Hospitals and city health departments keep asking for the same thing: a robot that drives itself round a ward at night and disinfects it with a fine fog, so that nobody has to stand in it. They buy by public tender, so every promise gets measured on site, and their own technicians will keep it going for years. Plan on 2,000 a year.

It carries 16 L and fogs 2 L/h for 4.5 hours on one charge, with 3 L/h available. Droplets stay under 10 microns. From a standstill the fog should cover a circle of about 5 m, leaving at least 1 m above the floor so it clears the beds. Aisles are 700 mm wide and it has to turn round in them. I want 0.6 m/s or more on the flat, and 8 degree ramps and 10 mm door sills with a full tank. It stops within 0.3 m when someone hits the emergency stop or its front touches something, stays put on a ramp with the power off, and can still be wheeled away by hand. Keep it under 1.4 m tall and 65 kg empty. The disinfectant is a dilute chlorine one that eats copper, aluminium and plain steel, and no spill or stuck part may drown the electronics. Cleaners refill it without tools and see the level; technicians must reach whatever makes the fog without emptying the tank first.

It charges at our existing dock: two sprung contacts, 4 mm wide, 122 and 144 mm above the floor, 29.4 V and 8 A. Docking can be 40 mm off to either side and 4 mm up or down. We're a robot builder with a sheet-metal shop. We have no stamping presses, and assembly is by hand at benches.

# The design

**What a full robot on a ramp asks**

I budget 55 kg dry, so 71 kg or 697 N filled. On 8 degrees gravity takes 697 × sin 8° = 97 N, and 2 % rolling resistance adds 14 N. On 139 mm wheels that is 111 × 0.0695 / 2 = 3.9 N m a wheel to climb, and 3.4 to stand. These figures choose the motors and brakes.

**Turning inside a 700 mm aisle**

The base is round, 500 mm across, with two driven wheels on its middle axle and four castors. An axle 150 mm behind the middle would leave more room in front, but a 520 mm body would then sweep 2 × (260 + 150) = 820 mm. On the middle axle the farthest point is the power key, 274 mm out, so the robot turns in 548 mm.

The lidar looks through a slot between lower shell and shoulder. Four 14 mm posts cross the slot, all behind the lidar's centre, and about 200 degrees ahead stay clear.

**Keeping the drive wheels on the floor**

With six wheels on a rigid frame, the drive wheels would hang 11 mm in the air at the foot of the ramp: the front castors touch 134 mm ahead and rise 19 mm, the rear ones 180 mm behind stay down, and 19 × 180 / 314 = 11. So each drive wheel slides on two 12 mm chromed rods, 14 mm down and 12 mm up. Two springs press it down with 77 N each. With 8 kg of wheel units, the drive wheels carry 4 × 77 + 78 = 386 N.

That load is a compromise. The empty robot leaves about 155 N on its castors, and stiffer springs would unload them further; it already nods onto its lower buffers in a hard stop. The wheels also sit 47 mm outside their rods, so at a bush friction of 0.1 about 45 N a wheel can be lost or gained.

The hub motors are bought: 4 N m rated, 9 peak, each with a 5 N m spring-applied brake. Their 15 mm shafts are clamped by their flats in aluminium carriers. With the whole 697 N on one wheel, 29.5 mm from the clamp, the shaft sees 20.6 N m on 254 mm³, or 81 MPa. Mild steel yields at 235, but fatigue at the notch is still to be worked out.

**Making droplets under 10 microns**

A compressed-air nozzle is the obvious rival. Taking 30 L/min at 3 bar as typical for 2 L/h, ideal compression needs 70 W and a small compressor at 40 % efficiency about 175 W. That is nearly as much as the whole robot's 180 W at 2 L/h. Piezo discs at 1.7 MHz make droplets of about 3 microns, and a bought six-disc fogger rated at 3 L/h takes 130 W.

The discs need a steady depth of liquid. They hang in a basin about 32 mm under the surface, which a float valve holds. An 80 mm fan blows over a weir, under a baffle and up a chimney through the tank. A 70 mm square mast carries the fog to four arms, one to each side. They rise at 14 degrees, so condensate runs back to the basin.

**Sixteen litres above the electronics**

A low tank would steady the robot. But 16 L in the 184 mm between bottom plate and deck needs 87,000 mm², almost half the plate, and battery and wheel units leave no single space that large. It would need a pump too. I put the tank on top and feed by gravity. The price is balance: at most 697 × 0.134 / 1.19 = 78 N at the head tips the full robot forward, and less once its springs have let it nod.

Liquid over electronics needs a way out. A gutter round the filler drains through a pipe in the tank into the basin's air bay. The bay's spout pours into a drip tray under basin and tank, and a 16 mm hose leads to the floor. I estimate that it passes 3.5 L/min against 2 from a valve stuck open. A spill ends on the ward floor, where it is seen.

Cleaners read the level through a window in the housing's front, 204 mm tall. One of 164 mm would hide the first litre and the last two. It starts at the tank's floor and ends 8 mm over the 16 L level, because they look down through it. The tank's top is natural PP like the tank, so the level shows through both.

**What each family is made of**

Tank, basin and head are moulded PP and the mast is extruded PVC, since chlorine attacks none of them at this strength. The fogger is 316 stainless. The covers are 3 mm moulded ABS: at 2,000 a year moulds are justified, and they form screw wells, ledges and seats that thermoformed sheet would need as added pieces. The lower shell parts into front and rear halves, so the flanks of its light groove slope 18 degrees to leave the mould. With no stamping presses, the frame is laser-cut steel, 5 mm at the bottom and 4 mm above, tapped and joined by posts.

**Power, stopping and wiring**

The battery has to give 180 W for 4.5 h, or 810 Wh, and still do so when it has aged to 80 %, which takes 1,013 Wh new. A 28 Ah pack holds 672 Wh and would stop after 3.7 h. The bought 24 V pack has 45 Ah, or 1,080 Wh, and sits low between the wheels. It is made of 63 cells of 5 Ah, 21.7 × 71 mm; two end to end, nine across and four deep, its 150 × 200 × 105 mm have room for 72. They weigh 4.4 of its 6 kg. The dock's 8 A fills it in about 6 h. Two nickel-plated brass strips, 96 × 14 mm, face the dock.

Stop button and front bumper both open the drive relay and take away the driver's enable, and the brakes fall in. Two brakes give 2 × 5 / 0.0695 = 144 N, or 2.0 m/s², and 0.16 m from 0.8 m/s. At a floor friction of 0.3 it is 0.20 m. A latching button, fed ahead of key and stop, lifts the brakes for pushing; a hand charger feeds it when the battery is flat.

Motor leads leave through the hollow shafts with a loop for the travel. Looms climb at the rear through grommets. Two sealed plugs serve the basin, and the mast has no wires.

**Building it and opening it again**

Wheel units are closed on the bench, with their springs captive. The frame goes up deck by deck, with the basin on top, and leads are plugged in from the open rear before the rear shell closes. Shoulder, tank, housing and mast follow.

To reach the fogger, a technician removes head, lids and grille, then two housing screws and four tank screws. The tank's valve shuts by spring, so it lifts off full and stands on its own legs.

**Against the brief**

- 16 L: met, about 17 L to the roof.
- 4.5 h at 2 L/h: to be tested. With the fogger at two thirds, the drive motors rolling on the flat and the rest at nameplate I estimate 180 W; 1,080 / 180 gives 6.0 h on a new battery, and 4.8 h on one aged to 80 %.
- 3 L/h: to be tested; about 220 W, or 4.9 h on a new battery and 3.9 h on an aged one.
- Droplet size and 5 m circle: to be tested.
- Outlets above 1 m: met, about 1.2 m.
- 700 mm aisle: met, 548 mm.
- Speed: met, set to 0.8 m/s on the flat against 0.6; 200 rpm would give 1.5.
- 8 degree ramp: to be tested. It takes 3.9 of the 4 N m rated, so a floor that rolls much harder than my 2 % uses up the margin. It needs a friction of 0.29, or 0.37 if the bushes stick.
- 10 mm sill: to be tested. The front castors take about 205 N, and the drive wheels need a friction of 0.6 on the edge. A wet sill may stop it. If the bushes stick, the castors take 267 N and the motors' peak gives only 259, so it needs larger castors.
- Stopping in 0.3 m: missed for touches above the bumper, else to be tested with the brakes' delay; 0.16 to 0.20 m without it, or 0.26 m if the bushes stick too. That leaves 0.05 s; slower brakes need a lower speed. The bumper covers only the front half, 33 to 57 mm up, and the robot pushes on after contact. The stop button is only 0.35 m up, at the rear.
- Standing unpowered on a ramp: met on dry floors, 5 N m against 3.4, with a friction of 0.25, or 0.33 if the bushes stick. The tyres' grip on a ramp wet with fog must be measured.
- Wheeling away: met, but with a flat battery only once the hand charger is plugged in.
- Height and mass: met, 1,230 of 1,400 mm and 55 of 65 kg.
- Corrosion: to be tested. The liquid's path has no copper, aluminium or plain steel, but a leak reaches plated plugs and brackets in the tray, and fog settles on the brass strips, bare aluminium wheel carriers and circuit boards. Carriers and boards need a coating that isn't in the model yet.
- Spills: to be tested. The drain and overflow hoses pass the electronics, so their clamps must hold. An overfill faster than 3.5 L/min backs up in the tray, whose room is to be worked out.
- Refilling without tools: met, lid and bung pull off.
- Visible level: met, from the tank's floor to 16 L.
- Fogger reached with a full tank: met, but the full tank is a lift of about 18 kg for two people, and needs grips.
- Dock: to be tested. There is 6 mm of strip to spare sideways and 1 mm up or down, but the strips lie 12.5 mm behind the bumper's face, and the dock's contacts must reach that far, which I have to ask the buyer. Castors, frame and shell share the 1 mm, so their tolerances must be added up.
- Years of service: not shown. Discs, filter and battery can be exchanged; their makers must say how long they last.

**What comes next**

The model that follows lacks these changes; all four hold up its release.

1. Fit larger castors farther out on a wider base and shorten the mast until it passes the trade's tipping test; aisle room shrinks.
2. Add a stop button above 0.6 m, placed so that housing and tank still lift off. With its plug it is 42 mm deep, and they leave 6 mm between them, so it needs a pocket in the tank or a post of its own.
3. Run deeper safety edges up the front, clear of its sensors and charging strips, and bring the strips forward to match, sprung so that they give way with the edges but not to the dock. Near people, drive only as fast as the edges can absorb.
4. Add a second valve in series with the tank's, shut by a high level in the basin, so that nobody slips on 16 L.

design.py (build123d, millimetres) builds the pieces and their assembly, and ends with product, the parts list, where each made piece names the folder of its shop programs. Part 1 of 4:

FILE: design.py
"""Disinfectant fogging robot: a round differential-drive chassis under a 16 L tank, an ultrasonic atomizer and a four-way head.

The rear, with grille, stop button and service panel, faces -y; the robot drives toward +y.
"""
import functools
import math

from build123d import *


WALL = 3  # covers, tank and basin
THIN = 2.5  # small mouldings
DRAFT = 1
PIN_DRAFT = 0.6
SEAM = 0.4
LEAD_IN = 0.4  # chamfer of reamed and milled seats

# ---- Lower shell
R = 250
SHELL_Z = (33, 227)
SHELL_LIP_R = 216  # the top rim reaches in to here
SHELL_SLOPE = math.tan(math.radians(18))  # flanks of the light groove and the foot, since the halves leave the mould along y
LIGHT_H, LIGHT_DEEP, LIGHT_GAP = 12, 6, 4
LOW_LIGHT_Z = 76
SHELL_SCREW_Z = (113, 196)
SHELL_BORE, SHELL_BOSS = 8.4, 13.4
PANEL_X, PANEL_Z = 112, (97, 191)
PANEL_SCREWS = [(x, z) for x in (-104, 104) for z in (106, 182)]
PANEL_SEAT_Y, PANEL_INSERT = 220, (4, 6)  # hole and length of an M3 heat-set insert
CAMERA_Z, CAMERA_HOLE = 190, 16
CONTACT_X, CONTACT_Z, CONTACT_Y = 52, 133, 243  # sunk pad for the charging strips
CONTACT_PAD_H, STRIP_PITCH = 50, 22
STRIP = (96, 14, 1.5)
STUD_X = 36
STUDS = [(x, CONTACT_Z + k * STRIP_PITCH / 2) for k in (-1, 1) for x in (-STUD_X, STUD_X)]
BUMPER_H, BUMPER_T = 24, 10
GATE_LAND = (12, 32)  # width and height: the rear shell is gated on this flat under its lower edge
LEAD_SLOT, RING_LEAD_X, BUMPER_LEAD_Z = (9, 6.5), 21, 50  # passes a two-way JST XH plug, 7.3 x 5.7
GLOW_R, GLOW_T, GLOW_LEAD = (232, 240), 3, (8, 212)  # the strip under the bottom plate that lights the floor

# ---- Shoulder
BAND_Z = (270, 312)
BAND_RIBS, BAND_RIB_R = 12, 238
HOOP_T, HOOP_H = 1.5, 14  # the upper light ring is stuck on this hoop
DEPTH_CAMERA, DEPTH_BEZEL = (90, 32, 25), (72, 16, 10)  # width, depth, height; width, height, reach: it looks ahead through the band
DEPTH_BACK, DEPTH_SCREWS = 205, [(-22, 210), (22, 210)]
POWER_Z, POWER_SEAT_Y = 294, 249
BUTTON_HOLE = 22.5  # IEC 60947-5-1, 22 mm panel hole
KEY_BOW, KEY_BLADE, KEY_TURN = (18, 20), (7, 2), 45
CHARGER_TURN, CHARGER_HOLE = 150, 12.2  # the hand charger's socket, M12; the brake release sits in the middle of the left flank
SHOULDER_Z = (BAND_Z[1] + LIGHT_H, 430)
# height, and how far the outline has gone from the housing's (0) to the base's circle (1)
SHOULDER_ROWS = [(324, 1), (337, 0.92), (350, 0.76), (363, 0.58), (376, 0.4), (389, 0.25), (402, 0.13), (416, 0.05), (430, 0.02)]
SHOULDER_SCREWS = [(x, y) for x in (-188, 188) for y in (-128, 128)]
DIP_Z, DIP_X, DIP_FLANK, DIP_R = 398, 114, 31, 20  # the seam dips under the grille
RIM_STEP = 2.5  # the housing stands on a ledge of the shoulder, which reaches out this far
# The ledge's upstand rises inside the housing, so that what runs down the walls stays outside and leaves by the dip
UPSTAND, UPSTAND_TOP, SILL_H = (WALL + SEAM, WALL + SEAM + THIN), 442, 7  # its two faces in from the housing's outside, its top, its height in the dip
STOP_AT, STOP_TILT, STOP_DISH = (0, -223, 353), 40, 48

# ---- Tank housing, lids and grille
HOUSING_Z = (DIP_Z, 720)
HOUSING_PLAN = (170, -185, 127)  # half width, rear and front at its foot
HOUSING_DRAFT, HOUSING_CHAMFER, HOUSING_BLEND = 1.3, 12, 5
LID_X, LID_Y, LID_R, LID_Z = 133, (-176, 100), 24, 706
NOTCH_Z, LIP_Z = 678, LID_Z + 1.5  # the housing's lip clears the seated tank
NOTCH_BEVEL = (2, 6)  # depth and height of the bevel under the pale band
PRY_X, PRY = 141, (13, 1.5)  # two notches in the housing's lower edge take a blade to lift it
# Six like angles on the top plate take the housing's two screws in front and one in each leg of the tank
BRACKET_W, BRACKET_T, BRACKET_TOP, BRACKET_TAP = 30, 3, 460, (0, 450)
BRACKET_TOE, BRACKET_HOLES = 97, [(-8, 105), (8, 105)]
HOUSING_SCREWS, SCREW_TAB = [(x, BRACKET_TAP[1]) for x in (-70, 70)], 24  # each clamps a slotted tab of the shoulder too; pushed, the housing leans on the tank
SIGHT, SIGHT_Z, PANE = (12, 204), 595, (28, 218, 1, 4)  # the level window in the front face, from the tank's floor to over the 16 L level at 689, and its pane
GRILLE_X, GRILLE_Z, GRILLE_LIP = 77, (402, 503), 3
GRILLE_GAP = 2  # between the grille and the shoulder, in which it swings
LATCH_W, LATCH_T, LATCH_Z, LATCH_PROUD = 41, 1.4, 484, 3.5  # the U-spring in the finger hold: 13 N on its lip frees the catch
SLOT_W, SLOT_H, SLOT_PITCH, SLOT_COLUMN, SLOT_Z, SLOTS = 42, 3.6, 6.75, 47, 410, 13
FILTER_T = 8
PORT = (102, 405, 10, 5)  # small opening beside the grille: x, z, width, height
LID_PEGS = [(x, y) for x in (20, 115) for y in (-155, 78)]
PEG_D, PEG_H, DIAMOND = 4, 9, 20
PEG_SLEEVE = (7, 3.5, 8)  # outside, bore, length: the fixed lid squeezes its wall by a fifth

# ---- Mast and head
TUBE_W, TUBE_R, TUBE_WALL, TUBE_TOP = 70, 18, 2, 1165
COLLAR_W, COLLAR_R, COLLAR_TOP = 106, 30, 741
HUB_W, HUB_R, HUB_Z = 82, 15, (1151, 1206)
ARM_RISE, ARM_L = 14, 120
ARM_ROOT, ARM_TIP, ARM_R, ARM_WALL = (42, 34), (30, 25), 4, 2  # width and height
TIP_L = 7
SOCKET_Z, SOCKET_PLAY = (679, 734), 0.2  # the tank's socket for the tube
MAST_CORD, MAST_GLAND = 3, 2.45  # cord of the O-ring at the tube's foot, and the gap that squeezes it by 18 %
MAST_STEP, MAST_GROOVE = SOCKET_Z[1] - 10, 4  # the ring lies on this step, and the collar's sleeve shuts its groove
SPIGOT_L, SPIGOT_WALL, SPIGOT_PLAY = 40, 2.2, 0.1  # the hub's spigot inside the tube
HEAD_SEAL = (3, 3)  # width and thickness of the sponge that the tube's end squeezes by a third
MAST_SCREW, HEAD_SCREW = (42.5, 713), (40.15, 1158)  # seat and height of the screws that pin the tube to tank and hub
PILOT, PIN_HOLE = 2.3, 3.1  # for a 2.9 mm tapping screw

# ---- Catalogue sizes of castor, fan, bush, grommet and hexagon pillar
CASTOR_D = 50  # wheel diameter
CASTOR_W = 20  # tread width
CASTOR_H = 70  # total height, floor to plate top
CASTOR_PL = 60  # plate length
CASTOR_PW = 60  # plate width
CASTOR_PT = 2  # plate thickness
CASTOR_HX = 48  # bolt holes apart, along the plate's length
CASTOR_HY = 48  # bolt holes apart, along its width
CASTOR_HOLE = 6.2  # bolt hole
CASTOR_OFF = 23  # axle behind the swivel axis
CASTOR_HUB = 25  # hub length, between the fork's legs
CASTOR_AXLE = 6  # axle bolt
CASTOR_T = 2  # fork sheet thickness
CASTOR_RACE = 40  # diameter of the swivel bearing
CASTOR_RH = 8  # height of the swivel bearing
FAN_S = 80  # side of the square frame
FAN_T = 25  # depth of the frame
FAN_P = 71.5  # screw pitch of the standard 80 mm fan
FAN_HOLE = 4.3  # screw hole
FAN_FL = 4  # thickness of each of the two flanges
FAN_BORE = 76.4  # air duct's inner diameter
FAN_HUB = 35  # rotor hub's diameter
FAN_BLADES = 7  # blades
FAN_ARMS = 4  # struts that hold the motor
FAN_ARM = 3  # depth of the struts
FAN_WIRE = 1.4  # lead's outer diameter
BUSH_BORE = 12  # shaft diameter
BUSH_OD = 14  # housing bore
BUSH_PRESS = 0.04  # oversize as sold
BUSH_L = 12  # length in all, flange included
BUSH_FLANGE = 20  # flange diameter
BUSH_WALL = 1.0  # wall and flange thickness
BUSH_CH = 0.6  # length of the 20 degree lead-in outside
GROMMET_HOLE, GROMMET_BORE = 20, 15  # hole in the plate, bore for the cables
HOSE_GROMMET = (28, 22.4)  # likewise, for the overflow hose
LEAD_GROMMET = (20, 6.5)  # likewise, in the basin: the fogger's plug passes the hole
GROMMET_LIP, GROMMET_F = (2, 0.8), 2  # widths of flange and lip, and their thickness
PILLAR_M = 4  # thread, major diameter
PILLAR_L = 60  # length
PILLAR_AF = 7  # width across flats
PILLAR_DEPTH = 10  # thread depth from each end; half of L where it runs right through

# ---- Frame
PLATE_T = 4  # deck, shelf and top plate
FLOOR_Z = (25, 30)
FLOOR_R, SKIRT_T, SKIRT_Z = 241.5, 1.5, (20, 42)
DECK_Z, DECK_R = (214, 214 + PLATE_T), 236
ROOF_Z = (BAND_Z[0] + WALL, BAND_Z[0] + WALL + PLATE_T)
TOP_Z = (368, 368 + PLATE_T)
TRAY_PLAN, TRAY_TOP = (-170, 170, -184, 127, 26), 390  # the drip tray lies on the top plate, under all that the housing encloses
TRAY_FLOOR, BRACKET_Z = TOP_Z[1] + THIN, TOP_Z[1] + 4  # the brackets stand on its pads
TRAY_HOLE = 4.8  # for the brackets' screws, M4, ISO 273 coarse
TRAY_DOME, TRAY_COLLAR = (12, 4), (14, 383)  # bore and height over each post's screw; bore and top of the collar round the drain's tail
FUNNEL, FUNNEL_Z, FUNNEL_SPIGOT = (36, 12.5), (352, 328), 17  # its mouth and throat; the throat's height and the spigot's end
POST, POST_X, POST_Y = 20, 208, 88
POST_TAP = (10.5, 13.5)  # depth of thread and of drill in the posts and guide rods
ROUND_POST, POST_CHAMFER = 14, 0.5
SLOT_POSTS, UPPER_POSTS = (135, 88), (108, 62)
GROMMETS = [(x, -125) for x in (-75, 0, 75)]
LINER_R, LINER_T = 219, 2
LINER_SCREWS = [(x, y) for x in (-70, 70) for y in (-165, 165)]
DECK_FLAT, TAB_R, TAB_W, TAB_LOW = 222, 232, 44, 174  # three tabs of the deck carry the cameras
CAMERA_TURNS, CAMERA_PITCH = (0, 90, 180), 28

# ---- Drive wheels and suspension
WHEEL_D, WHEEL_W, WHEEL_X = 139, 45, 188
AXLE_Z, AXLE_D, AXLE_FLATS = WHEEL_D / 2, 15, 12
WHEEL_WINDOW = (162, 226, 68, 16)  # in the bottom plate: from x, to x, half length, corner
GUIDE_X, GUIDE_Y = 141, 42
BLOCK, BLOCK_SCREW_Y = (30, 110, 6), 20
ROD_WASHER = (15, 5.3, 1)  # ISO 7093 M5; it lies with its screw's head in a hole of the plate
CARRIER, CARRIER_Z = (35, 116, 45), 54
NOTCH_W, CAP, CAP_PITCH = 50, (30, 45, 10), 30
CLAMP_GAP, BORE_CHAMFER = 1.5, 0.8
ROD_D, ROD_COLLAR, ROD_SPIGOT, ROD_FIT = 12, 18, 9, 0.06  # 0.03 once it is chromed
BUFFER = (19, 11.4, 3)
DROOP, BUMP = 14, 12  # the foot and the crest of an 8 degree ramp take 11 mm each
ROD_STEP_Z = CARRIER_Z + CARRIER[2] + BUSH_WALL + BUMP + BUFFER[2]
# More preload would unload the castors: the empty robot already nods onto its lower buffers when both brakes fall in.
SPRING_D, SPRING_WIRE, SPRING_COILS, SPRING_FREE = 26, 2.6, 11, 136
SPRING_Z = (CARRIER_Z + CARRIER[2], DECK_Z[0] - BLOCK[2])

# ---- Castors
CASTOR_R, CASTOR_TURN, CASTOR_WINDOW = 181, 30, 102  # radius, angle off the way of travel, hole in the bottom plate
CASTORS = (CASTOR_R * math.sin(math.radians(CASTOR_TURN)), CASTOR_R * math.cos(math.radians(CASTOR_TURN)))
HAT_W, HAT_SPAN, HAT_REACH, HAT_T, HAT_CORNER = 82, 51, 78, 3, 12
HAT_FEET, HAT_HOLE = (68.5, 22), 6.4

# ---- Battery and electronics
BATTERY, BATTERY_CORNER, BATTERY_PLAY = (150, 200, 105), 10, 2
HATCH, HATCH_T = ((97, 85), (48, 122)), 3  # two corners of the plate that the battery stands on; it comes out downward
HATCH_SCREWS, LEAD_NOTCH = ((89, 30), (28, 113)), (24, 14)  # the notch passes the battery's lead and plug
COVER_T, COVER_LEG, COVER_LIP, COVER_FOOT = 2, 160, (140, 18), 97
BATTERY_PAD, PAD_SQUEEZE = (140, 190, 6, 6), 2  # width, length, thickness, corner
COVER_TOP = FLOOR_Z[0] + BATTERY[2] + BATTERY_PAD[2] - PAD_SQUEEZE
COVER_SCREWS = (89, 62)
DRIVER, DRIVER_Y, DRIVER_HOLES = (148, 92, 31), 50, (64, 32)
BOARD_T, BOARD_CORNER, BOARD_HOLE = 1.6, 3, 3.2
STANDOFF_L = 8
POWER_BOARD, POWER_BOARD_Y, POWER_HOLES, POWER_BOARD_Z = (140, 88), -50, (64, 38), COVER_TOP + STANDOFF_L
POWER_PLUGS = {"battery": (-42, -37), "charge": (-22, -38), "drive": (-42, 37), "atomizer": (-17, 37), "button": (-6, -38), "stop": (8.5, -36.5), "computer": (25, -37.5),
               "upper ring": (39, -38), "fog signal": (51, -38), "bumper": (4, 38), "lower ring": (60, -26), "floor light": (16, 38), "driver bus": (44, 38),
               "release": (61, 1), "hand charger": (61, -13), "left brake": (51, 26), "right brake": (62, 26)}
LIDAR_Y, LIDAR_D, LIDAR_H, LIDAR_HOLES = 120, 76, (19, 41), 20
COMPUTER, COMPUTER_Y, COMPUTER_HOLES = (150, 120, 48), -10, (82, 40)
ROUTER, ROUTER_Y, ROUTER_HOLES = (90, 60, 25), 125, 52
SPEAKER_X, SPEAKER_CUT, SPEAKER_HOLES = 172, 48, 21
CONVERTER, CONVERTER_X, CONVERTER_HOLES = (74, 74, 32), -165, 43
SOCKETS, SOCKET_HOLE = [(-105, -156), (105, -156)], 16.3  # sealed M16 panel sockets, in the drip tray
FOG_BOARD, FOG_BOARD_Y, FOG_HOLES = (80, 44), -140, (35, 17)  # it hangs under the top plate, parts downward, out of the liquid's and the air's way
FOG_PLUGS = {"power": (-22, -15.5), "fogger": (-22, 15.5), "signal": (22, -17), "base": (22, 17)}

# ---- Atomizer and tank
BASIN_PLAN, BASIN_Z = (-125, 125, -128, 100, 14), (392, 490)
BASIN_SEAL = (7, 6)  # width and thickness of the sponge that the tank squeezes by a third
SEAL_INSET = WALL + SEAM + 0.6  # it is stretched over the tank's step
BASIN_RIM = BASIN_Z[1] - BASIN_SEAL[1] * 2 / 3
TANK_RIBS, TANK_STEP_Z = ((-28, 28), (-85, 28)), BASIN_Z[1] - 10  # x and y of the ribs under the tank, and their lower edge
WEIR_Y, WEIR_TOP = -65, 470  # the liquid stands at about 437, and at 448 by the weir on 8 degrees; what slops over it drains to the floor
FEET = [(x, y) for reach, y in ((111, -45), (111, 84), (60, -114)) for x in (-reach, reach)]
FOOT_PEG = (8, 9)  # the basin's feet stand over these pegs of the drip tray
DISC_D, DISC_T, DISC_CIRCLE, DISC_COUNT = 20, 1.3, 32, 6
DISC_RING = (28, 15, 3)  # outside, window and height of the threaded ring over each disc; a key undoes it from above
FOGGER_D, FOGGER_Z, FOGGER_EARS = 110, (380.5, 407), (67, 403, 1.5)  # the sealed fogger; circle, seat and thickness of its three ears
SUMP_D, SUMP_Z = FOGGER_D + 6, FOGGER_Z[0] - 0.5
FAN_Y, FAN_Z, FAN_SILL, GUARD_WIRE = -138, 443, 420, 1.6
WALL_HOLE = (-66, 460)  # for the fogger's cable
LEVEL_AT, VALVE_AT = (-85, 45), (84, -44)
DRAIN_AT, OVERFLOW_AT, OUTLET_AT = (-108, 22), (100, -95), (114, -72)
# The air bay's spout pours into the tray's funnel, whose hose leads out through the bottom plate. They pass over 3.5 L/min; a valve that sticks open gives 2 L/min,
# which stands 4 mm over the spout's mouth, and 3 mm under the fan's sill with the right side 8 degrees high.
SPOUT, SPOUT_Z = (30, 14), (381, TRAY_FLOOR + 1)  # its mouth and throat; the throat's height and the spout's end
LEVEL_HOLE, TAIL_HOLE = 10.4, 12.4  # for the level switch, M10, and the hose tail, M12
HOSE, HOSE_TOP, HOSE_BEND = (12, 8), 360, 40
OVERFLOW_HOSE, OVERFLOW_TOP, OVERFLOW_BEND = (22, 16), 348, 80
TAIL_L, TAIL_BARB, CLAMP_W = 21, 9.6, 6  # barbs and shank pass the 10.4 mm bore of the M12 x 1.5 nut
HOSE_CLIP_AT, HOSE_CLIP_DROP, DRAIN_END_X = (30, -185), 12.5, 70  # the drain hose's end is stowed behind the service panel
# A spring shuts the tank's valve, so that the tank lifts off full. The float stays in the basin: as it sinks, its lever's tail lifts the valve's stem.
# Its 20 g give 0.7 N there, against 0.3 N of spring and liquid.
FLOAT_PIVOT, FLOAT_DROP, VALVE_LIFT = (-30, 447.5), 12, 3.5  # y and z; degrees; the stem's travel
FLOAT_W, FLOAT_Y, FLOAT_H = 34, (-10, 60), 15
LEVER_W, LEVER_TAIL, TRUNNION = 14.4, -50, (4, 22)
KEEPER_GAP = 2.5  # between the float's pivot and the tank's blades over it, which come down as the full tank's floor sags
FLOAT_REST_Y = 45  # the sunk float lies on a rib here
VALVE_WELL = (40, 8)  # across and deep: the valve's inlet lies level with the tank's floor, so that the tank drains dry
TANK_PLAN, TANK_SEAM = (-158, 158, -174, 115, 20), 670
# Four legs tie tank and mast to the frame, and the tank stands on them when it is off. A push on the head that tips the full robot pulls on each with 150 N.
LEG_Y, LEG_SHIFT, LEG_W, LEG_Z, LEG_HOLE = (-130, 72), 26.5, 39, 438, 5  # the shift sets their brackets farther out than the housing's
LEG_WASHER = (12, 4.3, 1)  # ISO 7093 M4
FLOOR_ROUND = 2  # inside corners of tank and basin
THUMB_X, THUMB_Z, THUMB_DEEP = (84, 103), 685, 3
CHIMNEY_D, BAFFLE_D, BAFFLE_Z = 58, 110, WEIR_TOP - 6  # the baffle ends over the level switch's high mark, so that the liquid never shuts the fog's way
FILLER_AT, FILLER_D, FILLER_TOP = (88, -60), 60, 712  # a long socket reaches the valve's nut through the filler
GUTTER, GUTTER_WALL, GUTTER_TOP = (48, 128, -126, -20, 39), 2, 716  # catches what is spilt or overfilled
SPILL_AT, SPILL_HOLE, SPILL_BORE = (88, -108), 10, 14  # a pipe through the tank leads that into the air bay, and so to the floor


# ======================================================================== Features that many pieces share
LOW = (Align.CENTER, Align.CENTER, Align.MIN)
CUT = Mode.SUBTRACT


def tan(degrees):
    return math.tan(math.radians(degrees))


def corners(x, y):
    return [(sx * x, sy * y) for sx in (-1, 1) for sy in (-1, 1)]


def polar(r, count, start=0):
    return [(r * math.cos(math.radians(start + 360 * k / count)), r * math.sin(math.radians(start + 360 * k / count))) for k in range(count)]


def square(width, r):
    return (-width / 2, width / 2, -width / 2, width / 2, r)


def outline(plan, z, inset=0, on=Plane.XY):
    """A rounded rectangle (x0, x1, y0, y1, corner radius) at height z, drawn in by inset."""
    x0, x1, y0, y1, r = plan
    with BuildSketch(on.offset(z)) as sketch:
        with Locations(((x0 + x1) / 2, (y0 + y1) / 2)):
            if r > inset and r:
                RectangleRounded(x1 - x0 - 2 * inset, y1 - y0 - 2 * inset, r - inset)
            else:
                Rectangle(x1 - x0 - 2 * inset, y1 - y0 - 2 * inset)
    return sketch.sketch


def drafted(plan, start, end, inset=0, draft=DRAFT, mode=Mode.ADD, on=Plane.XY):
    """That outline from start to end, narrowing by the draft angle on the way."""
    if draft < 0:
        start, end, inset, draft = end, start, inset + abs(end - start) * tan(draft), -draft
    with BuildPart() as body:
        extrude(outline(plan, 0, inset), abs(end - start), taper=draft)
        if end < start:
            mirror(about=Plane.XY, mode=Mode.REPLACE)
    add(on.offset(start).location * body.part, mode=mode)


def ruled(sections, mode=Mode.ADD):
    """Straight walls from each section to the next; the flat ones are true planes."""
    body = Solid.make_loft([section.wire() for section in sections], ruled=True)
    walls = [Face(Wire.make_polygon([edge @ 0 for edge in face.outer_wire().order_edges()])) if face.geom_type == GeomType.BSPLINE and face.is_planar else face for face in body.faces()]
    add(Solid(Shell(walls)), mode=mode)


def pins(spots, d, start, end, draft=0, mode=Mode.ADD, on=Plane.XY):
    """A round boss or hole at each spot, d across at start and narrowing by the draft angle toward end."""
    length, way = abs(end - start), on.z_dir * math.copysign(1, end - start)
    with Locations(*[Plane(on.from_local_coords((x, y, start)), on.x_dir, way) for x, y in spots]):
        if draft:
            Cone(d / 2, d / 2 - length * tan(draft), length, align=LOW, mode=mode)
        else:
            Cylinder(d / 2, length, align=LOW, mode=mode)


def slab(x0, x1, y0, y1, z0, z1, mode=Mode.ADD):
    with Locations(((x0 + x1) / 2, (y0 + y1) / 2, (z0 + z1) / 2)):
        Box(abs(x1 - x0), abs(y1 - y0), abs(z1 - z0), mode=mode)


def profile(points, on=Plane.XZ):
    with BuildSketch(on) as sketch:
        with BuildLine():
            Polyline(*points, close=True)
        make_face()
    return sketch.sketch


def fork(on, spots, width, length):
    """A slot up from each spot, round at its foot and opening by twice the draft angle."""
    half, mouth = width / 2, width / 2 + length * tan(2 * DRAFT)
    with BuildSketch(on) as slots:
        with Locations(*spots):
            Circle(half)
            Polygon((-half, 0), (half, 0), (mouth, length), (-mouth, length), align=None)
    return slots.sketch


REAR = Plane.XZ  # x and z as they are, its normal points to -y
FRONT = Plane((0, 0, 0), (-1, 0, 0), (0, 1, 0))
SIDE = Plane.YZ
LEFT = REAR.rotated((0, 0, -90))
AXIS = [(0, 0)]


# ======================================================================== Chassis covers
def shell_body(on, inset, mode):
    """The lower shell as a solid, with its light groove; the top falls away from the seam by the draft angle."""
    r, groove, rise = R - inset, R - LIGHT_DEEP - inset, LIGHT_DEEP * SHELL_SLOPE
    low, high, top = LOW_LIGHT_Z - inset * 0.8, LOW_LIGHT_Z + LIGHT_H + inset * 0.8, SHELL_Z[1] - inset
    foot = SHELL_Z[0] - inset * SHELL_SLOPE
    with BuildPart() as body:
        revolve(profile([(0, foot - 4), (r - 4 / SHELL_SLOPE, foot - 4), (r, foot), (r, low), (groove, low + rise), (groove, high - rise), (r, high), (r, top + 9), (0, top + 9)]), Axis.Z)
        split(bisect_by=Plane(on.z_dir * R + Vector(0, 0, top), z_dir=on.z_dir * tan(PIN_DRAFT) + Vector(0, 0, 1)), keep=Keep.BOTTOM)
    add(body.part, mode=mode)


def shell_bores(on, grow, mode):
    """The four deep screw wells of a shell half, which end on the posts."""
    pins([(x, z) for x in (-POST_X, POST_X) for z in SHELL_SCREW_Z], SHELL_BORE + 2 * grow, POST_Y + POST / 2 + WALL - grow, R + 40, -PIN_DRAFT, mode, on)


def shell_half(on):
    """What both halves share; on looks out through the middle of the half."""
    seat = POST_Y + POST / 2
    spots = [(x, z) for x in (-POST_X, POST_X) for z in SHELL_SCREW_Z]
    with BuildPart() as bosses:
        pins(spots, SHELL_BOSS, seat, R, -PIN_DRAFT, on=on)
        for x, z in spots:  # a rib ties each boss to the wall
            side = math.copysign(1, x)
            drafted((min(x, x + 30 * side), max(x, x + 30 * side), z - 0.8, z + 0.8, 0), seat + 2, seat + 40, draft=-PIN_DRAFT, on=on)
        pins(AXIS, 2 * R - WALL, *SHELL_Z, mode=Mode.INTERSECT)
    with BuildPart() as half:
        shell_body(on, 0, Mode.ADD)
        shell_body(on, WALL, CUT)
        pins(AXIS, 2 * (R - WALL), 0, SHELL_Z[0] + 5, mode=CUT)
        pins(AXIS, 2 * SHELL_LIP_R, SHELL_Z[1] - 9, SHELL_Z[1] + 9, mode=CUT)
        split(bisect_by=on.offset(SEAM / 2))
        add(bosses.part)
        shell_bores(on, 0, CUT)
        pins(spots, 4.5, seat, seat + WALL, mode=CUT, on=on)
        pins([(0, CAMERA_Z)], CAMERA_HOLE, -R - 1, R + 1, mode=CUT, on=SIDE)  # the side cameras look out at the seam
    return half.part


def panel_window(gap, depth, mode):
    drafted((-PANEL_X, PANEL_X, *PANEL_Z, 5), depth, R + 40, gap, 0, mode, REAR)


def lead_slot(x, z, on):
    width, height = LEAD_SLOT
    drafted((x - width / 2, x + width / 2, z - height / 2, z + height / 2, 0.6), R - 12, R + 1, draft=0, mode=CUT, on=on)


def make_rear_shell():
    with BuildPart() as lugs:
        for x, z in PANEL_SCREWS:
            drafted((x - 8 - 7 * (x < 0), x + 8 + 7 * (x > 0), z - 9, z + 9, 3), PANEL_SEAT_Y, PANEL_SEAT_Y - WALL, draft=0, on=REAR)
        pins(PANEL_SCREWS, 8.5, PANEL_SEAT_Y - WALL, PANEL_SEAT_Y - 9, DRAFT, on=REAR)
        pins(AXIS, 2 * R - 1, *SHELL_Z, mode=Mode.INTERSECT)
    with BuildPart() as shell:
        add(shell_half(REAR))
        panel_window(0, PANEL_SEAT_Y - 5, CUT)
        with BuildSketch(REAR.offset(R - 10)):  # finger notch over the panel
            with Locations((0, PANEL_Z[1])):
                Ellipse(11, 6)
        extrude(amount=12, mode=CUT)
        add(lugs.part)
        pins(PANEL_SCREWS, PANEL_INSERT[0], PANEL_SEAT_Y, PANEL_SEAT_Y - 9, mode=CUT, on=REAR)
        drafted((-LIGHT_GAP / 2, LIGHT_GAP / 2, LOW_LIGHT_Z - 0.3, LOW_LIGHT_Z + LIGHT_H + 0.3, 0), R - LIGHT_DEEP - 1, R - 0.05, on=REAR)  # parts the light ring's ends
        lead_slot(RING_LEAD_X, LOW_LIGHT_Z + LIGHT_H / 2, REAR)  # the light ring's lead is plugged in through the service window
        slab(1, 20, -R - 1, -R + 1.8, SHELL_Z[1] - 1.4, SHELL_Z[1] + 1, CUT)  # nick in the rim
        slab(-GATE_LAND[0] / 2, GATE_LAND[0] / 2, 0.5 - R, WALL + 0.5 - R, GATE_LAND[1], SHELL_Z[0] + 1)
    return shell.part


CONTACT_PAD = (-CONTACT_X, CONTACT_X, CONTACT_Z - CONTACT_PAD_H / 2, CONTACT_Z + CONTACT_PAD_H / 2, 4)


def make_front_shell():
    with BuildPart() as pad:
        drafted(CONTACT_PAD, CONTACT_Y - WALL, R, -WALL, -2, on=FRONT)
        pins(AXIS, 2 * R - WALL, *SHELL_Z, mode=Mode.INTERSECT)
    with BuildPart() as shell:
        add(shell_half(FRONT))
        add(pad.part)
        drafted(CONTACT_PAD, CONTACT_Y, R + 2, 0, -2, CUT, FRONT)
        pins(STUDS, 4.5, CONTACT_Y - WALL, CONTACT_Y, mode=CUT, on=FRONT)
        pins([(0, CAMERA_Z)], CAMERA_HOLE, R - 10, R + 1, mode=CUT, on=FRONT)
        lead_slot(0, BUMPER_LEAD_Z, FRONT)
    return shell.part


def make_service_panel():
    with BuildPart() as panel:
        pins(AXIS, 2 * R, *SHELL_Z)
        pins(AXIS, 2 * (R - WALL), *SHELL_Z, mode=CUT)
        pins(PANEL_SCREWS, 10, PANEL_SEAT_Y, PANEL_SEAT_Y + 8, -DRAFT, on=REAR)
        pins(AXIS, 2 * R, *SHELL_Z, mode=Mode.INTERSECT)
        panel_window(SEAM, PANEL_SEAT_Y, Mode.INTERSECT)
        pins(PANEL_SCREWS, 6.2, PANEL_SEAT_Y + WALL, R, -DRAFT, CUT, REAR)
        pins(PANEL_SCREWS, 3.6, PANEL_SEAT_Y, PANEL_SEAT_Y + WALL, mode=CUT, on=REAR)
    return panel.part


DEPTH_Z = ROOF_Z[1] + DEPTH_CAMERA[2] / 2
BEZEL_PLAN = (-DEPTH_BEZEL[0] / 2, DEPTH_BEZEL[0] / 2, DEPTH_Z - DEPTH_BEZEL[1] / 2, DEPTH_Z + DEPTH_BEZEL[1] / 2, 6)


def band_room(inset, mode):
    lean = (BAND_Z[1] - BAND_Z[0]) * tan(PIN_DRAFT)
    revolve(profile([(0, BAND_Z[0] + inset), (R - lean - inset, BAND_Z[0] + inset), (R - inset, BAND_Z[1]), (0, BAND_Z[1])]), Axis.Z, mode=mode)


CHARGER_PLANE = SIDE.rotated((0, 0, CHARGER_TURN))


def make_shoulder_band(drilled=True):
    low, top, back = BAND_Z[0] + WALL, BAND_Z[1] + HOOP_H, R - LIGHT_DEEP - HOOP_T
    with BuildPart() as rib:  # carries and centres the light ring's hoop
        extrude(profile([(BAND_RIB_R, low), (R - 2, low), (R - 2, BAND_Z[1]), (back, BAND_Z[1]), (back - 0.1, top - 3), (back - 1.2, top), (BAND_RIB_R + 1, top)]), 1.3, both=True)
        ruled([outline((BAND_RIB_R - 9, R + 9, -1.3, 1.3, 0), low), outline((BAND_RIB_R - 9, R + 9, -0.75, 0.75, 0), top)], Mode.INTERSECT)
    with BuildPart() as band:
        band_room(0, Mode.ADD)
        band_room(WALL, CUT)
        pins(AXIS, 2 * SHELL_LIP_R, BAND_Z[0], low, mode=CUT)
        with PolarLocations(0, BAND_RIBS, 180 / BAND_RIBS):
            add(rib.part)
        drafted((-LIGHT_GAP / 2, LIGHT_GAP / 2, -R + 0.3, -R + WALL - 0.3, 0), BAND_Z[1], SHOULDER_Z[0])  # parts the light ring's ends
        for on in (REAR, LEFT):  # flat seats for the power switch and the brake release
            drafted((-16, 16, low, BAND_Z[1], 0), POWER_SEAT_Y - WALL, POWER_SEAT_Y - 1, draft=0, on=on)
            pins([(0, POWER_Z)], 30, POWER_SEAT_Y, R + 1, mode=CUT, on=on)
            pins([(0, POWER_Z)], BUTTON_HOLE, POWER_SEAT_Y - 5, R, mode=CUT, on=on)
        pins(SHOULDER_SCREWS, 4.5, BAND_Z[0], low, mode=CUT)
        drafted(BEZEL_PLAN, R - 10, R + 1, -SEAM, 0, CUT, FRONT)
        if drilled:
            pins([(0, POWER_Z)], CHARGER_HOLE, R - WALL - 2, R + 1, mode=CUT, on=CHARGER_PLANE)
    return band.part


def make_light_hoop():
    width, height = LEAD_SLOT
    with BuildPart() as hoop:
        add(ring(2 * (R - LIGHT_DEEP), 2 * (R - LIGHT_DEEP - HOOP_T), 0, HOOP_H))
        drafted((-width / 2, width / 2, (HOOP_H - height) / 2, (HOOP_H + height) / 2, 0.6), R - 12, R, draft=0, mode=CUT, on=REAR)
    return hoop.part


def housing_corners(z, inset=0):
    """The eight corners of the housing's plan at height z."""
    shift = inset + (z - HOUSING_Z[0]) * tan(HOUSING_DRAFT)
    x, rear, front = HOUSING_PLAN[0] - shift, HOUSING_PLAN[1] + shift, HOUSING_PLAN[2] - shift
    c = HOUSING_CHAMFER - min(inset, 2 * WALL) * (2 - math.sqrt(2))
    return [Vector(*p, z) for p in ((x - c, rear), (x, rear + c), (x, front - c), (x - c, front), (c - x, front), (-x, front - c), (-x, rear + c), (c - x, rear))]


REAR_WALL = Plane((0, HOUSING_PLAN[1] - HOUSING_Z[0] * tan(HOUSING_DRAFT), 0), (1, 0, 0), (0, -1, tan(HOUSING_DRAFT)))  # lies in the housing's rear face
FRONT_WALL = Plane((0, HOUSING_PLAN[2] + HOUSING_Z[0] * tan(HOUSING_DRAFT), 0), (-1, 0, 0), (0, 1, tan(HOUSING_DRAFT)))  # and in its front face


def housing_rings(*rings, mode=Mode.ADD):
    """A solid through the housing's plan at each (height, inset)."""
    ruled([Face(Wire.make_polygon(housing_corners(z, inset))) for z, inset in rings], mode)


def dip(grow, mode):
    """The room over the seam's dip, grown all round, through the rear wall."""
    low, x, rise = DIP_Z - grow, DIP_X + grow * tan(45 - DIP_FLANK / 2), 50
    with BuildSketch(REAR.offset(100)) as section:
        Polygon((-x - rise * tan(DIP_FLANK), low + rise), (-x, low), (x, low), (x + rise * tan(DIP_FLANK), low + rise), align=None)
        fillet(section.vertices().group_by(Axis.Y)[0], DIP_R + grow)
    extrude(section.sketch, R, mode=mode)


def shoulder_section(row, inset):
    """Eight arcs between the housing's outline and the base's circle, inset square to the sloping skin."""
    z, share = SHOULDER_ROWS[row]
    (z0, s0), (z1, s1) = SHOULDER_ROWS[max(row - 1, 0)], SHOULDER_ROWS[min(row + 1, len(SHOULDER_ROWS) - 1)]
    rings = [[Vector(p.X, p.Y, 0) for p in housing_corners(SHOULDER_Z[1], k - RIM_STEP)] for k in (0, inset)]
    points = []
    for k in range(16):
        skin, inner = [(ring[k // 2] + ring[(k + 1) // 2 % 8]) / 2 for ring in rings]
        out, slope = skin.normalized(), (R - skin.length) * (s0 - s1) / (z1 - z0)
        points.append(inner * (1 - share) + out * ((R - inset) * share - inset * (math.hypot(1, slope) - 1)) + Vector(0, 0, z))
    return Face(Wire([Edge.make_three_point_arc(points[k], points[k + 1], points[(k + 2) % 16]) for k in range(0, 16, 2)]))


STOP_PLANE = Plane(STOP_AT, (1, 0, 0), (0, -math.cos(math.radians(STOP_TILT)), math.sin(math.radians(STOP_TILT))))


@functools.cache
def shoulder_body(inset):
    """The shoulder as a solid up to its ledge, with the dip under the grille and the stop button's dish."""
    with BuildPart() as body:
        loft([shoulder_section(row, inset) for row in range(len(SHOULDER_ROWS))])
        if inset:
            split(bisect_by=Plane.XY.offset(SHOULDER_Z[1] - inset), keep=Keep.BOTTOM)
        dip(inset, CUT)
        pins(AXIS, STOP_DISH + inset, -inset, 14, -90 + STOP_TILT - 2, CUT, STOP_PLANE)
    return body.part


def shoulder_bores(grow, mode):
    pins(SHOULDER_SCREWS, SHELL_BORE + 2 * grow, ROOF_Z[1] + PILLAR_L + WALL - grow, SHOULDER_Z[1], -PIN_DRAFT, mode)


def shoulder_opening(mode):
    """Inside the upstand; basin and tank pass it."""
    housing_rings((TRAY_TOP, UPSTAND[1]), (BRACKET_TOP + 5, UPSTAND[1]), mode=mode)


def make_shoulder(drilled=True):
    seat, ledge = ROOF_Z[1] + PILLAR_L, SHOULDER_Z[1]
    with BuildPart() as bosses:
        pins(SHOULDER_SCREWS, SHELL_BOSS, seat, DIP_Z, -PIN_DRAFT)
        add(shoulder_body(WALL / 2), mode=Mode.INTERSECT)
    with BuildPart() as upstand:
        housing_rings((DIP_Z - 1, UPSTAND[0]), (UPSTAND_TOP - 2, UPSTAND[0]), (UPSTAND_TOP, UPSTAND[0] + 0.8))
        dip(-SILL_H, CUT)
        with BuildSketch(FRONT_WALL.offset(-WALL)) as tabs:  # they fill the gap between the housing and its brackets
            with Locations(*[(x, ledge - 1) for x, _ in HOUSING_SCREWS]):
                Trapezoid(SCREW_TAB, BRACKET_TOP - ledge + 1, 90 - 2 * DRAFT, align=(Align.CENTER, Align.MIN))
        extrude(tabs.sketch, -2 * WALL)
        extrude(fork(FRONT_WALL, HOUSING_SCREWS, 5, BRACKET_TOP - ledge), -4 * WALL, mode=CUT)
    with BuildPart() as shoulder:
        add(shoulder_body(0))
        add(upstand.part)
        add(shoulder_body(WALL), mode=CUT)
        add(bosses.part)
        shoulder_opening(CUT)
        shoulder_bores(0, CUT)
        pins(SHOULDER_SCREWS, 4.5, seat, seat + WALL, mode=CUT)
        if drilled:
            pins(AXIS, BUTTON_HOLE, 1, -WALL - 1, mode=CUT, on=STOP_PLANE)
    return shoulder.part


def light_ring(z, lean):
    gap = math.degrees((LIGHT_GAP + 1) / R)
    section = [(R - LIGHT_DEEP, z + lean), (R, z), (R + 0.5, z + 2), (R + 0.5, z + LIGHT_H - 2), (R, z + LIGHT_H), (R - LIGHT_DEEP, z + LIGHT_H - lean)]
    with BuildPart() as ring:
        revolve(profile(section, Plane.XZ.rotated((0, 0, gap / 2 - 90))), Axis.Z, 360 - gap)
    return ring.part


def make_lower_light_ring():
    return light_ring(LOW_LIGHT_Z, LIGHT_DEEP * SHELL_SLOPE)


def make_upper_light_ring():
    return light_ring(BAND_Z[1], 0)


def make_floor_light():
    with BuildPart() as strip:
        revolve(profile([(GLOW_R[0], 0), (GLOW_R[1], 0), (GLOW_R[1], -GLOW_T), (GLOW_R[0], -GLOW_T)], Plane.XZ.rotated((0, 0, 91))), Axis.Z, 358)
    return strip.part


def make_bumper():
    with BuildPart() as bumper:
        with BuildSketch(Plane.XZ.rotated((0, 0, 1))) as section:
            with Locations((R, SHELL_Z[0])):
                Rectangle(BUMPER_T, BUMPER_H, align=(Align.MIN, Align.MIN))
            fillet(section.vertices().group_by(Axis.X)[-1].sort_by(Axis.Y)[-1], BUMPER_T - 1)
        revolve(axis=Axis.Z, revolution_arc=178)
    return bumper.part


# ======================================================================== Tank housing, grille and lids
SIGHT_PLAN = (-SIGHT[0] / 2, SIGHT[0] / 2, SIGHT_Z - SIGHT[1] / 2, SIGHT_Z + SIGHT[1] / 2, 5.5)
GRILLE_PLAN = (-GRILLE_X, GRILLE_X, *GRILLE_Z, 5)
GRILLE_FACE = (-GRILLE_X, GRILLE_X, DIP_Z + GRILLE_GAP, GRILLE_Z[1], 5)
GRILLE_WINDOW = (-GRILLE_X, GRILLE_X, DIP_Z - 20, GRILLE_Z[1], 5)  # open at the bottom, where the shoulder's upstand is its sill
LID_PLAN = (-LID_X, LID_X, LID_Y[0] - 60, LID_Y[1], LID_R)


def housing_body(inset, mode):
    knee, top = HOUSING_Z[1] - HOUSING_CHAMFER - inset * 0.4, HOUSING_Z[1] - inset
    with BuildPart() as body:
        housing_rings((HOUSING_Z[0], inset), (knee, inset), (top, HOUSING_CHAMFER + inset * 0.4))
        fillet(body.edges().filter_by(lambda edge: edge.center().Z > HOUSING_Z[0] + 1), HOUSING_BLEND - inset)
    add(body.part, mode=mode)


def band_notch(mode):
    """The housing is open down its rear face to the pale band's lower edge, and bevelled under it."""
    x, top, (deep, high) = LID_X + SEAM, HOUSING_Z[1] + 1, NOTCH_BEVEL
    with BuildSketch(REAR.offset(-LID_Y[0] - 2)) as notch:
        Polygon((-x - 0.5, top), (-x, NOTCH_Z), (x, NOTCH_Z), (x + 0.5, top), align=None)
        fillet(notch.vertices().group_by(Axis.Y)[0], 10)
    extrude(notch.sketch, 20, mode=mode)
    ruled([outline((-LID_X, LID_X, NOTCH_Z - drop, NOTCH_Z + 24, 10), out, on=REAR_WALL) for out, drop in ((deep / 2, 1.5 * high), (-deep, -0.1))], mode)


def under_seam(mode):
    """All that lies under the housing's lower edge, which follows the shoulder's ledge down into the dip."""
    width, height = PRY
    with BuildPart() as room:
        slab(-R, R, -R, R, SHOULDER_Z[0], SHOULDER_Z[1])
        with BuildSketch(REAR.offset(100)) as notches:
            with Locations((-PRY_X, SHOULDER_Z[1]), (PRY_X, SHOULDER_Z[1])):
                Trapezoid(width, height, 70, align=(Align.CENTER, Align.MIN))
        extrude(notches.sketch, R - 100)
        dip(-SEAM, CUT)
    add(room.part, mode=mode)


def make_housing():
    with BuildPart() as lip:  # hangs from the rim round the lids
        drafted(LID_PLAN, LIP_Z, HOUSING_Z[1], -SEAM - THIN, -DRAFT)
        housing_body(WALL / 2, Mode.INTERSECT)
    with BuildPart() as housing:
        housing_body(0, Mode.ADD)
        housing_body(WALL, CUT)
        add(lip.part)
        drafted(LID_PLAN, LID_Z - 1, HOUSING_Z[1] + 1, -SEAM - 0.2, PIN_DRAFT, CUT)
        band_notch(CUT)
        under_seam(CUT)
        pins(HOUSING_SCREWS, 4.5, 1, -WALL - 1, mode=CUT, on=FRONT_WALL)
        drafted(SIGHT_PLAN, 1, -WALL - 1, 0, 0, CUT, FRONT_WALL)
        drafted(GRILLE_WINDOW, 1, -WALL / 2, -SEAM, 0, CUT, REAR_WALL)
        drafted(GRILLE_WINDOW, 1, -WALL - 1, GRILLE_LIP, 0, CUT, REAR_WALL)
        x, z, w, h = PORT
        drafted((x - w / 2, x + w / 2, z - h / 2, z + h / 2, 1), 1, -WALL - 1, 0, 0, CUT, REAR_WALL)
    return housing.part


def make_level_pane():
    with BuildPart() as pane:
        with BuildSketch():
            RectangleRounded(*PANE[:2], PANE[3])
        extrude(amount=PANE[2])
    return pane.part


GRILLE_DEEP, GRILLE_BOX = THIN + FILTER_T + 0.5, GRILLE_LIP + 0.2
GRILLE_BARB, CATCH_H = (30, 0.6), 1  # length and height of the two hooks on the bottom wall; height of the catch on the latch, which is as long
HOOK_BACK, CATCH_RAMP = UPSTAND[1] + 0.5, 35  # the hooks stand back from the shoulder's upstand, so that the grille swings out freely
HOLD_X = LATCH_W / 2 + 1.5
LATCH_LEGS = (LATCH_Z - LATCH_T / 2 + 0.1, GRILLE_Z[1] - GRILLE_BOX - LATCH_T / 2)
CATCH_CREST = -WALL - CATCH_H / tan(CATCH_RAMP)


def grille_slots():
    return [(column * SLOT_COLUMN, SLOT_Z + k * SLOT_PITCH) for column in (-1, 0, 1) for k in range(SLOTS - 3 * (column == 0))]

def make_grille():
    """In the plane of the housing's rear face: z points out."""
    length, height = GRILLE_BARB
    low, top, back = GRILLE_Z[0] + GRILLE_BOX, GRILLE_Z[1] - GRILLE_BOX, LATCH_T / 2 - GRILLE_DEEP
    root, leg = LATCH_LEGS
    with BuildPart() as grille:
        drafted(GRILLE_FACE, 0, -WALL / 2, draft=0)
        drafted(GRILLE_PLAN, -WALL / 2, -GRILLE_DEEP, GRILLE_BOX, 2)  # the box that holds the filter
        drafted(GRILLE_PLAN, -THIN, -GRILLE_DEEP, GRILLE_BOX + 1.9, -PIN_DRAFT, CUT)
        hook = [(low + 1, -HOOK_BACK), (low - 0.2 - height, -HOOK_BACK), (low - 0.2 - height, -HOOK_BACK - 1), (low + 0.5, -HOOK_BACK - 4), (low + 1, -HOOK_BACK - 4)]
        for x in (-40, 40):
            extrude(profile(hook, SIDE.offset(x)), length / 2, both=True)
        slab(-HOLD_X, HOLD_X, LATCH_Z, GRILLE_Z[1] + 1, 1, -GRILLE_DEEP - 1, CUT)  # finger hold
        extrude(bent_strip([(root, -WALL / 2), (root + 0.2, back), (leg - 0.3, back), (leg, LATCH_PROUD)], LATCH_T, 1.2, SIDE), LATCH_W / 2, both=True)
        catch = [(top - 1, -WALL + 1), (top + 0.2 - tan(CATCH_RAMP), -WALL + 1), (top + 0.2 + CATCH_H, CATCH_CREST), (top - 0.5, -WALL - 4.5), (top - 1, -WALL - 4.5)]
        extrude(profile(catch, SIDE), length / 2, both=True)
        with BuildSketch():
            with Locations(*grille_slots()):
                RectangleRounded(SLOT_W, SLOT_H, 1)
        extrude(amount=-THIN, mode=CUT)
    return grille.part


FILTER = (2 * (GRILLE_X - GRILLE_LIP - 0.7), GRILLE_Z[1] - GRILLE_Z[0] - 2 * (GRILLE_LIP + 0.7), 1)  # 3 mm larger than its box


def filter_corners():
    """Its outline, notched for the latch."""
    x, y, notch = FILTER[0] / 2, FILTER[1] / 2, LATCH_Z - LATCH_T - 0.6 - sum(GRILLE_Z) / 2
    return [(-x, -y), (x, -y), (x, y), (HOLD_X, y), (HOLD_X, notch), (-HOLD_X, notch), (-HOLD_X, y), (-x, y)]


def make_filter():
    with BuildPart() as pad:
        with BuildSketch() as blank:
            Polygon(*filter_corners(), align=None)
            fillet(blank.vertices(), FILTER[2])
        extrude(amount=FILTER_T)
    return pad.part


def lid_body(side, inset, mode):
    """One lid half as a solid: its rear edge rolls down to the pale band."""
    x0, x1 = sorted((side * (SEAM / 2 + inset), side * (LID_X - inset)))
    with BuildPart() as body:
        with BuildSketch(Plane.XY.offset(LID_Z)) as plan:
            with Locations((x0, LID_Y[0] - 5)):
                Rectangle(x1 - x0, LID_Y[1] - LID_Y[0] - inset + 5, align=(Align.MIN, Align.MIN))
            fillet(plan.vertices().group_by(Axis.Y)[-1].sort_by(Axis.X)[-(side > 0)], LID_R - inset)
        extrude(amount=HOUSING_Z[1] - LID_Z + 1, taper=DRAFT)
        rear, top = LID_Y[0] + inset, HOUSING_Z[1] - inset
        with BuildSketch(SIDE) as roll:
            Polygon((rear, LID_Z), (LID_Y[1] + 5, LID_Z), (LID_Y[1] + 5, top), (rear + 0.4, top), align=None)
            fillet(roll.vertices().group_by(Axis.Y)[-1].sort_by(Axis.X)[0], 11 - inset)
        extrude(amount=LID_X + 1, both=True, mode=Mode.INTERSECT)
        drafted(square(COLLAR_W, COLLAR_R), LID_Z, HOUSING_Z[1] + 1, -SEAM - inset, -DRAFT, CUT)
    add(body.part, mode=mode)


def lid_half(side, socket):
    spots = [(side * x, y) for x, y in LID_PEGS]
    with BuildPart() as lid:
        lid_body(side, 0, Mode.ADD)
        lid_body(side, THIN, CUT)
        pins(spots, socket + 3.2, HOUSING_Z[1] - THIN, LID_Z, DRAFT)
        pins(spots, socket, LID_Z, HOUSING_Z[1] - THIN, PIN_DRAFT, CUT)
    return lid.part


def make_fixed_lid():
    return lid_half(-1, PEG_SLEEVE[0] - 0.5)


def make_filler_lid():
    half = DIAMOND / 2
    grid = [(half * column, LID_Y[0] + 16 + half * row) for row in range(1, 26) for column in range(2 - row % 2, 13, 2)]
    studs = [(x + 4, y) for x, y in grid if (x + 4 > COLLAR_W / 2 + half or abs(y) > COLLAR_W / 2 + half + 2) and y < LID_Y[1] - half - 4]
    with BuildPart() as lid:
        add(lid_half(1, PEG_D + 0.8))
        with BuildSketch(Plane.XY.offset(HOUSING_Z[1])):  # diamond texture
            with Locations(*studs):
                RegularPolygon(half - 1.2, 4)
        extrude(amount=0.4)
    return lid.part


# ======================================================================== Mast and head
TUBE_PLAN, HUB_PLAN = square(TUBE_W, TUBE_R), square(HUB_W, HUB_R)
HUB_ROOF, TUBE_L = TUBE_TOP + HEAD_SEAL[1] * 2 / 3, TUBE_TOP - SOCKET_Z[0]
HUB_FLOOR, SPIGOT_END, SPIGOT_INSET = HUB_ROOF + THIN - 0.3, TUBE_TOP - SPIGOT_L, TUBE_WALL + SPIGOT_PLAY
HEAD_SEAL_INSET = SPIGOT_INSET + 0.3  # it is stretched over the spigot
HUB_SOCKET, HUB_KNEE = square(HUB_W - 1.2, TUBE_R + 5.4), HUB_FLOOR + 3
ARM_Z = HUB_Z[1] - 0.1 - ARM_ROOT[1] / 2 / math.cos(math.radians(ARM_RISE))


def collar_body(inset, mode):
    foot = square(COLLAR_W, COLLAR_R)
    ruled([outline(foot, LID_Z, inset), outline(foot, HOUSING_Z[1] + 1 - inset * 0.3, inset + 0.3), outline(TUBE_PLAN, COLLAR_TOP - inset * 0.8, inset * 0.7 - 4)], mode)


def make_collar():
    with BuildPart() as collar:
        collar_body(0, Mode.ADD)
        collar_body(THIN, CUT)
        drafted(TUBE_PLAN, COLLAR_TOP - 1, MAST_STEP + MAST_GROOVE, 0.05 - MAST_GLAND, PIN_DRAFT)  # this sleeve pushes the O-ring home and keeps it there
        drafted(TUBE_PLAN, COLLAR_TOP, MAST_STEP + MAST_GROOVE, -0.25, -PIN_DRAFT, CUT)
    return collar.part


def make_mist_tube():
    with BuildPart() as tube:
        extrude(outline(TUBE_PLAN, 0), TUBE_L)
        extrude(outline(TUBE_PLAN, 0, TUBE_WALL), TUBE_L, mode=CUT)
        for on, (_, z) in ((REAR, MAST_SCREW), (FRONT, HEAD_SCREW)):
            pins([(0, z - SOCKET_Z[0])], PIN_HOLE, TUBE_W / 2, TUBE_W / 2 - TUBE_WALL, mode=CUT, on=on)
    return tube.part


def make_head_seal():
    width, t = HEAD_SEAL
    with BuildPart() as seal:
        extrude(outline(TUBE_PLAN, 0, HEAD_SEAL_INSET - width), t)
        extrude(outline(TUBE_PLAN, 0, HEAD_SEAL_INSET), t, mode=CUT)
    return seal.part


def arm_plan(along):
    """The arm's section at that distance from the hub's face."""
    w, h = (a + (b - a) * along / ARM_L for a, b in zip(ARM_ROOT, ARM_TIP))
    return (-w / 2, w / 2, -h / 2, h / 2, ARM_R)


def arm_plane(turn):
    """Where an arm leaves the hub: z runs out along it, y points up."""
    c, s = math.cos(math.radians(turn)), math.sin(math.radians(turn))
    return Plane((c * HUB_W / 2, s * HUB_W / 2, ARM_Z), (-s, c, 0), (c, s, tan(ARM_RISE)))


HUB_FACE = Plane((0, 0, 0), (1, 0, 0), (0, -tan(ARM_RISE), 1))  # the hub's upright face, seen from the arm
ARM_EAR = (-THIN - 0.35, -THIN - 2.35)  # the ears lie behind the hub's wall


def arm_body(inset, mode):
    ruled([outline(arm_plan(k), k, inset) for k in (-12, ARM_L)], mode)


def make_arm():
    with BuildPart() as ears:
        drafted((-ARM_ROOT[0] / 2 - 4, ARM_ROOT[0] / 2 + 4, -12, 12, 2), -12, 4, draft=0)
        split(bisect_by=HUB_FACE.offset(ARM_EAR[0]), keep=Keep.BOTTOM)
    with BuildPart() as arm:
        arm_body(0, Mode.ADD)
        add(ears.part)
        arm_body(ARM_WALL, CUT)
        split(bisect_by=HUB_FACE.offset(ARM_EAR[1]))
    return arm.part


def make_nozzle_tip():
    plan = arm_plan(ARM_L)
    with BuildPart() as tip:
        drafted(plan, 0, TIP_L, -0.3, 2)
        drafted(plan, 0, -3, ARM_WALL - 0.03, 0)
        drafted(plan, -3, TIP_L, ARM_WALL + 1.3, -7, CUT)
    return tip.part


def hub_notches(mode):
    """Four keyed slots, open at the top, that the arms drop into."""
    half, low = ARM_ROOT[0] / 2 + 0.4, ARM_Z - ARM_ROOT[1] / 2 / math.cos(math.radians(ARM_RISE))
    for turn in range(0, 360, 90):
        with BuildSketch(SIDE.rotated((0, 0, turn)).offset(HUB_W / 2)) as notch:
            Polygon((-half - 0.3, HUB_Z[1] + 1), (-half, low - 1), (half, low - 1), (half + 0.3, HUB_Z[1] + 1), align=None)
            fillet(notch.vertices().group_by(Axis.Y)[0], ARM_R)
        extrude(notch.sketch, 4, both=True, mode=mode)


def make_nozzle_hub(drilled=True):
    """The tube goes between its skirt and its spigot, inside which the condensate runs back."""
    socket, knee, (seat, screw_z) = HUB_SOCKET, HUB_KNEE, HEAD_SCREW
    tip = SPIGOT_INSET + (HUB_ROOF - SPIGOT_END) * tan(PIN_DRAFT)
    with BuildPart() as hub:
        ruled([outline(socket, HUB_Z[0], 0.4), outline(socket, HUB_ROOF, 0.1), outline(HUB_PLAN, knee, 0.4), outline(HUB_PLAN, HUB_Z[1])])
        ruled([outline(socket, HUB_FLOOR, THIN), outline(HUB_PLAN, knee + 1.5, THIN + 0.4), outline(HUB_PLAN, HUB_Z[1], THIN)], CUT)
        drafted(TUBE_PLAN, HUB_ROOF, HUB_Z[0], -THIN, -PIN_DRAFT, CUT)
        drafted((-3.5, 3.5, TUBE_W / 2 + 0.15, TUBE_W / 2 + THIN + 1, 0), HUB_ROOF, HUB_Z[0] + 1, draft=PIN_DRAFT)  # pad for the screw
        ruled([outline(TUBE_PLAN, HUB_ROOF, SPIGOT_INSET), outline(TUBE_PLAN, SPIGOT_END + 2, tip), outline(TUBE_PLAN, SPIGOT_END, tip + 0.8)])
        drafted(TUBE_PLAN, HUB_FLOOR, SPIGOT_END, SPIGOT_INSET + SPIGOT_WALL, PIN_DRAFT, CUT)
        hub_notches(CUT)
        if drilled:
            pins([(0, screw_z)], PILOT, seat + 1, TUBE_W / 2 - 6, mode=CUT, on=FRONT)
    return hub.part


def make_hub_cap():
    reach = HUB_W / 2 + ARM_EAR[1] - 0.1
    with BuildPart() as cap:
        drafted(HUB_PLAN, HUB_Z[1], HUB_Z[1] + THIN, draft=4)
        for turn in range(45, 360, 90):  # four blades stand behind the arms' ears
            on = Plane.XY.rotated((0, 0, turn))
            middle = (reach + ARM_ROOT[0] / 2 + 2) / math.sqrt(2)
            half = (reach - ARM_ROOT[0] / 2 - 2) / math.sqrt(2)
            drafted((middle - 2, middle, -half, half, 0), HUB_Z[1], HUB_Z[1] - 24, draft=PIN_DRAFT, on=on)
    return cap.part


# ======================================================================== Frame
POSTS = corners(POST_X, POST_Y)
GUIDES = corners(GUIDE_X, GUIDE_Y)
BLOCK_SCREWS = corners(GUIDE_X, BLOCK_SCREW_Y)
HATS = [Pos(x, y) * Rot(0, 0, -CASTOR_TURN if x * y > 0 else CASTOR_TURN) for x, y in corners(*CASTORS)]
HATCH_HOLES = [spot for reach in HATCH_SCREWS for spot in corners(*reach)]
HAT_SCREWS = [tuple((hat * Pos(x, y)).position)[:2] for hat in HATS for x, y in corners(*HAT_FEET)]
CASTOR_HOLES = polar(CASTOR_HX / math.sqrt(2), 4)  # in the bracket, which stands at 45 degrees to the castor's plate
LIDAR_SCREWS = [(x, LIDAR_Y + y) for x, y in corners(LIDAR_HOLES, LIDAR_HOLES)]
SHELF_SCREWS = [(x, COMPUTER_Y + y) for x, y in corners(*COMPUTER_HOLES)] + [(x, ROUTER_Y) for x in (-ROUTER_HOLES, ROUTER_HOLES)] + [(CONVERTER_X, y) for y in (-CONVERTER_HOLES, CONVERTER_HOLES)]
SPEAKER_SCREWS = [(SPEAKER_X + x, y) for x, y in corners(SPEAKER_HOLES, SPEAKER_HOLES)]
DRIVER_STUDS = [(x, DRIVER_Y + y) for x, y in corners(*DRIVER_HOLES)]
BOARD_POSTS = [(x, POWER_BOARD_Y + y) for x, y in corners(*POWER_HOLES)]
FOG_BOARD_POSTS = [(x, FOG_BOARD_Y + y) for x, y in corners(*FOG_HOLES)]
LEGS = [Pos(side * LEG_SHIFT, y) * Rot(0, 0, -90 * side) for side in (-1, 1) for y in LEG_Y]
BRACKETS = [Pos(x, 0) for x, _ in HOUSING_SCREWS] + LEGS
BRACKET_SCREWS = [tuple((bracket * Pos(x, y)).position)[:2] for bracket in BRACKETS for x, y in BRACKET_HOLES]
DECK_GROMMETS = [*GROMMETS, DRAIN_AT]
# tapped holes of the plates: thread, places
FLOOR_TAPS = [(5, HAT_SCREWS + corners(*COVER_SCREWS) + HATCH_HOLES)]
DECK_TAPS = [(4, [*LINER_SCREWS, HOSE_CLIP_AT])]
ROOF_TAPS = [(4, SHELF_SCREWS), (3, SPEAKER_SCREWS)]
TOP_TAPS = [(4, BRACKET_SCREWS)]


def holes(*groups):
    """Round holes in the open sketch: (diameter, places) for each size."""
    for d, spots in groups:
        with Locations(*spots):
            Circle(d / 2, mode=CUT)


def bent_strip(points, t, radius, on=Plane.XZ):
    """The section of a strip of thickness t bent square at each inner point of its middle line."""
    with BuildSketch(on) as section:
        with BuildLine() as middle:
            FilletPolyline(*points, radius=radius + t / 2)
        trace(middle.line, t)
    return section.sketch
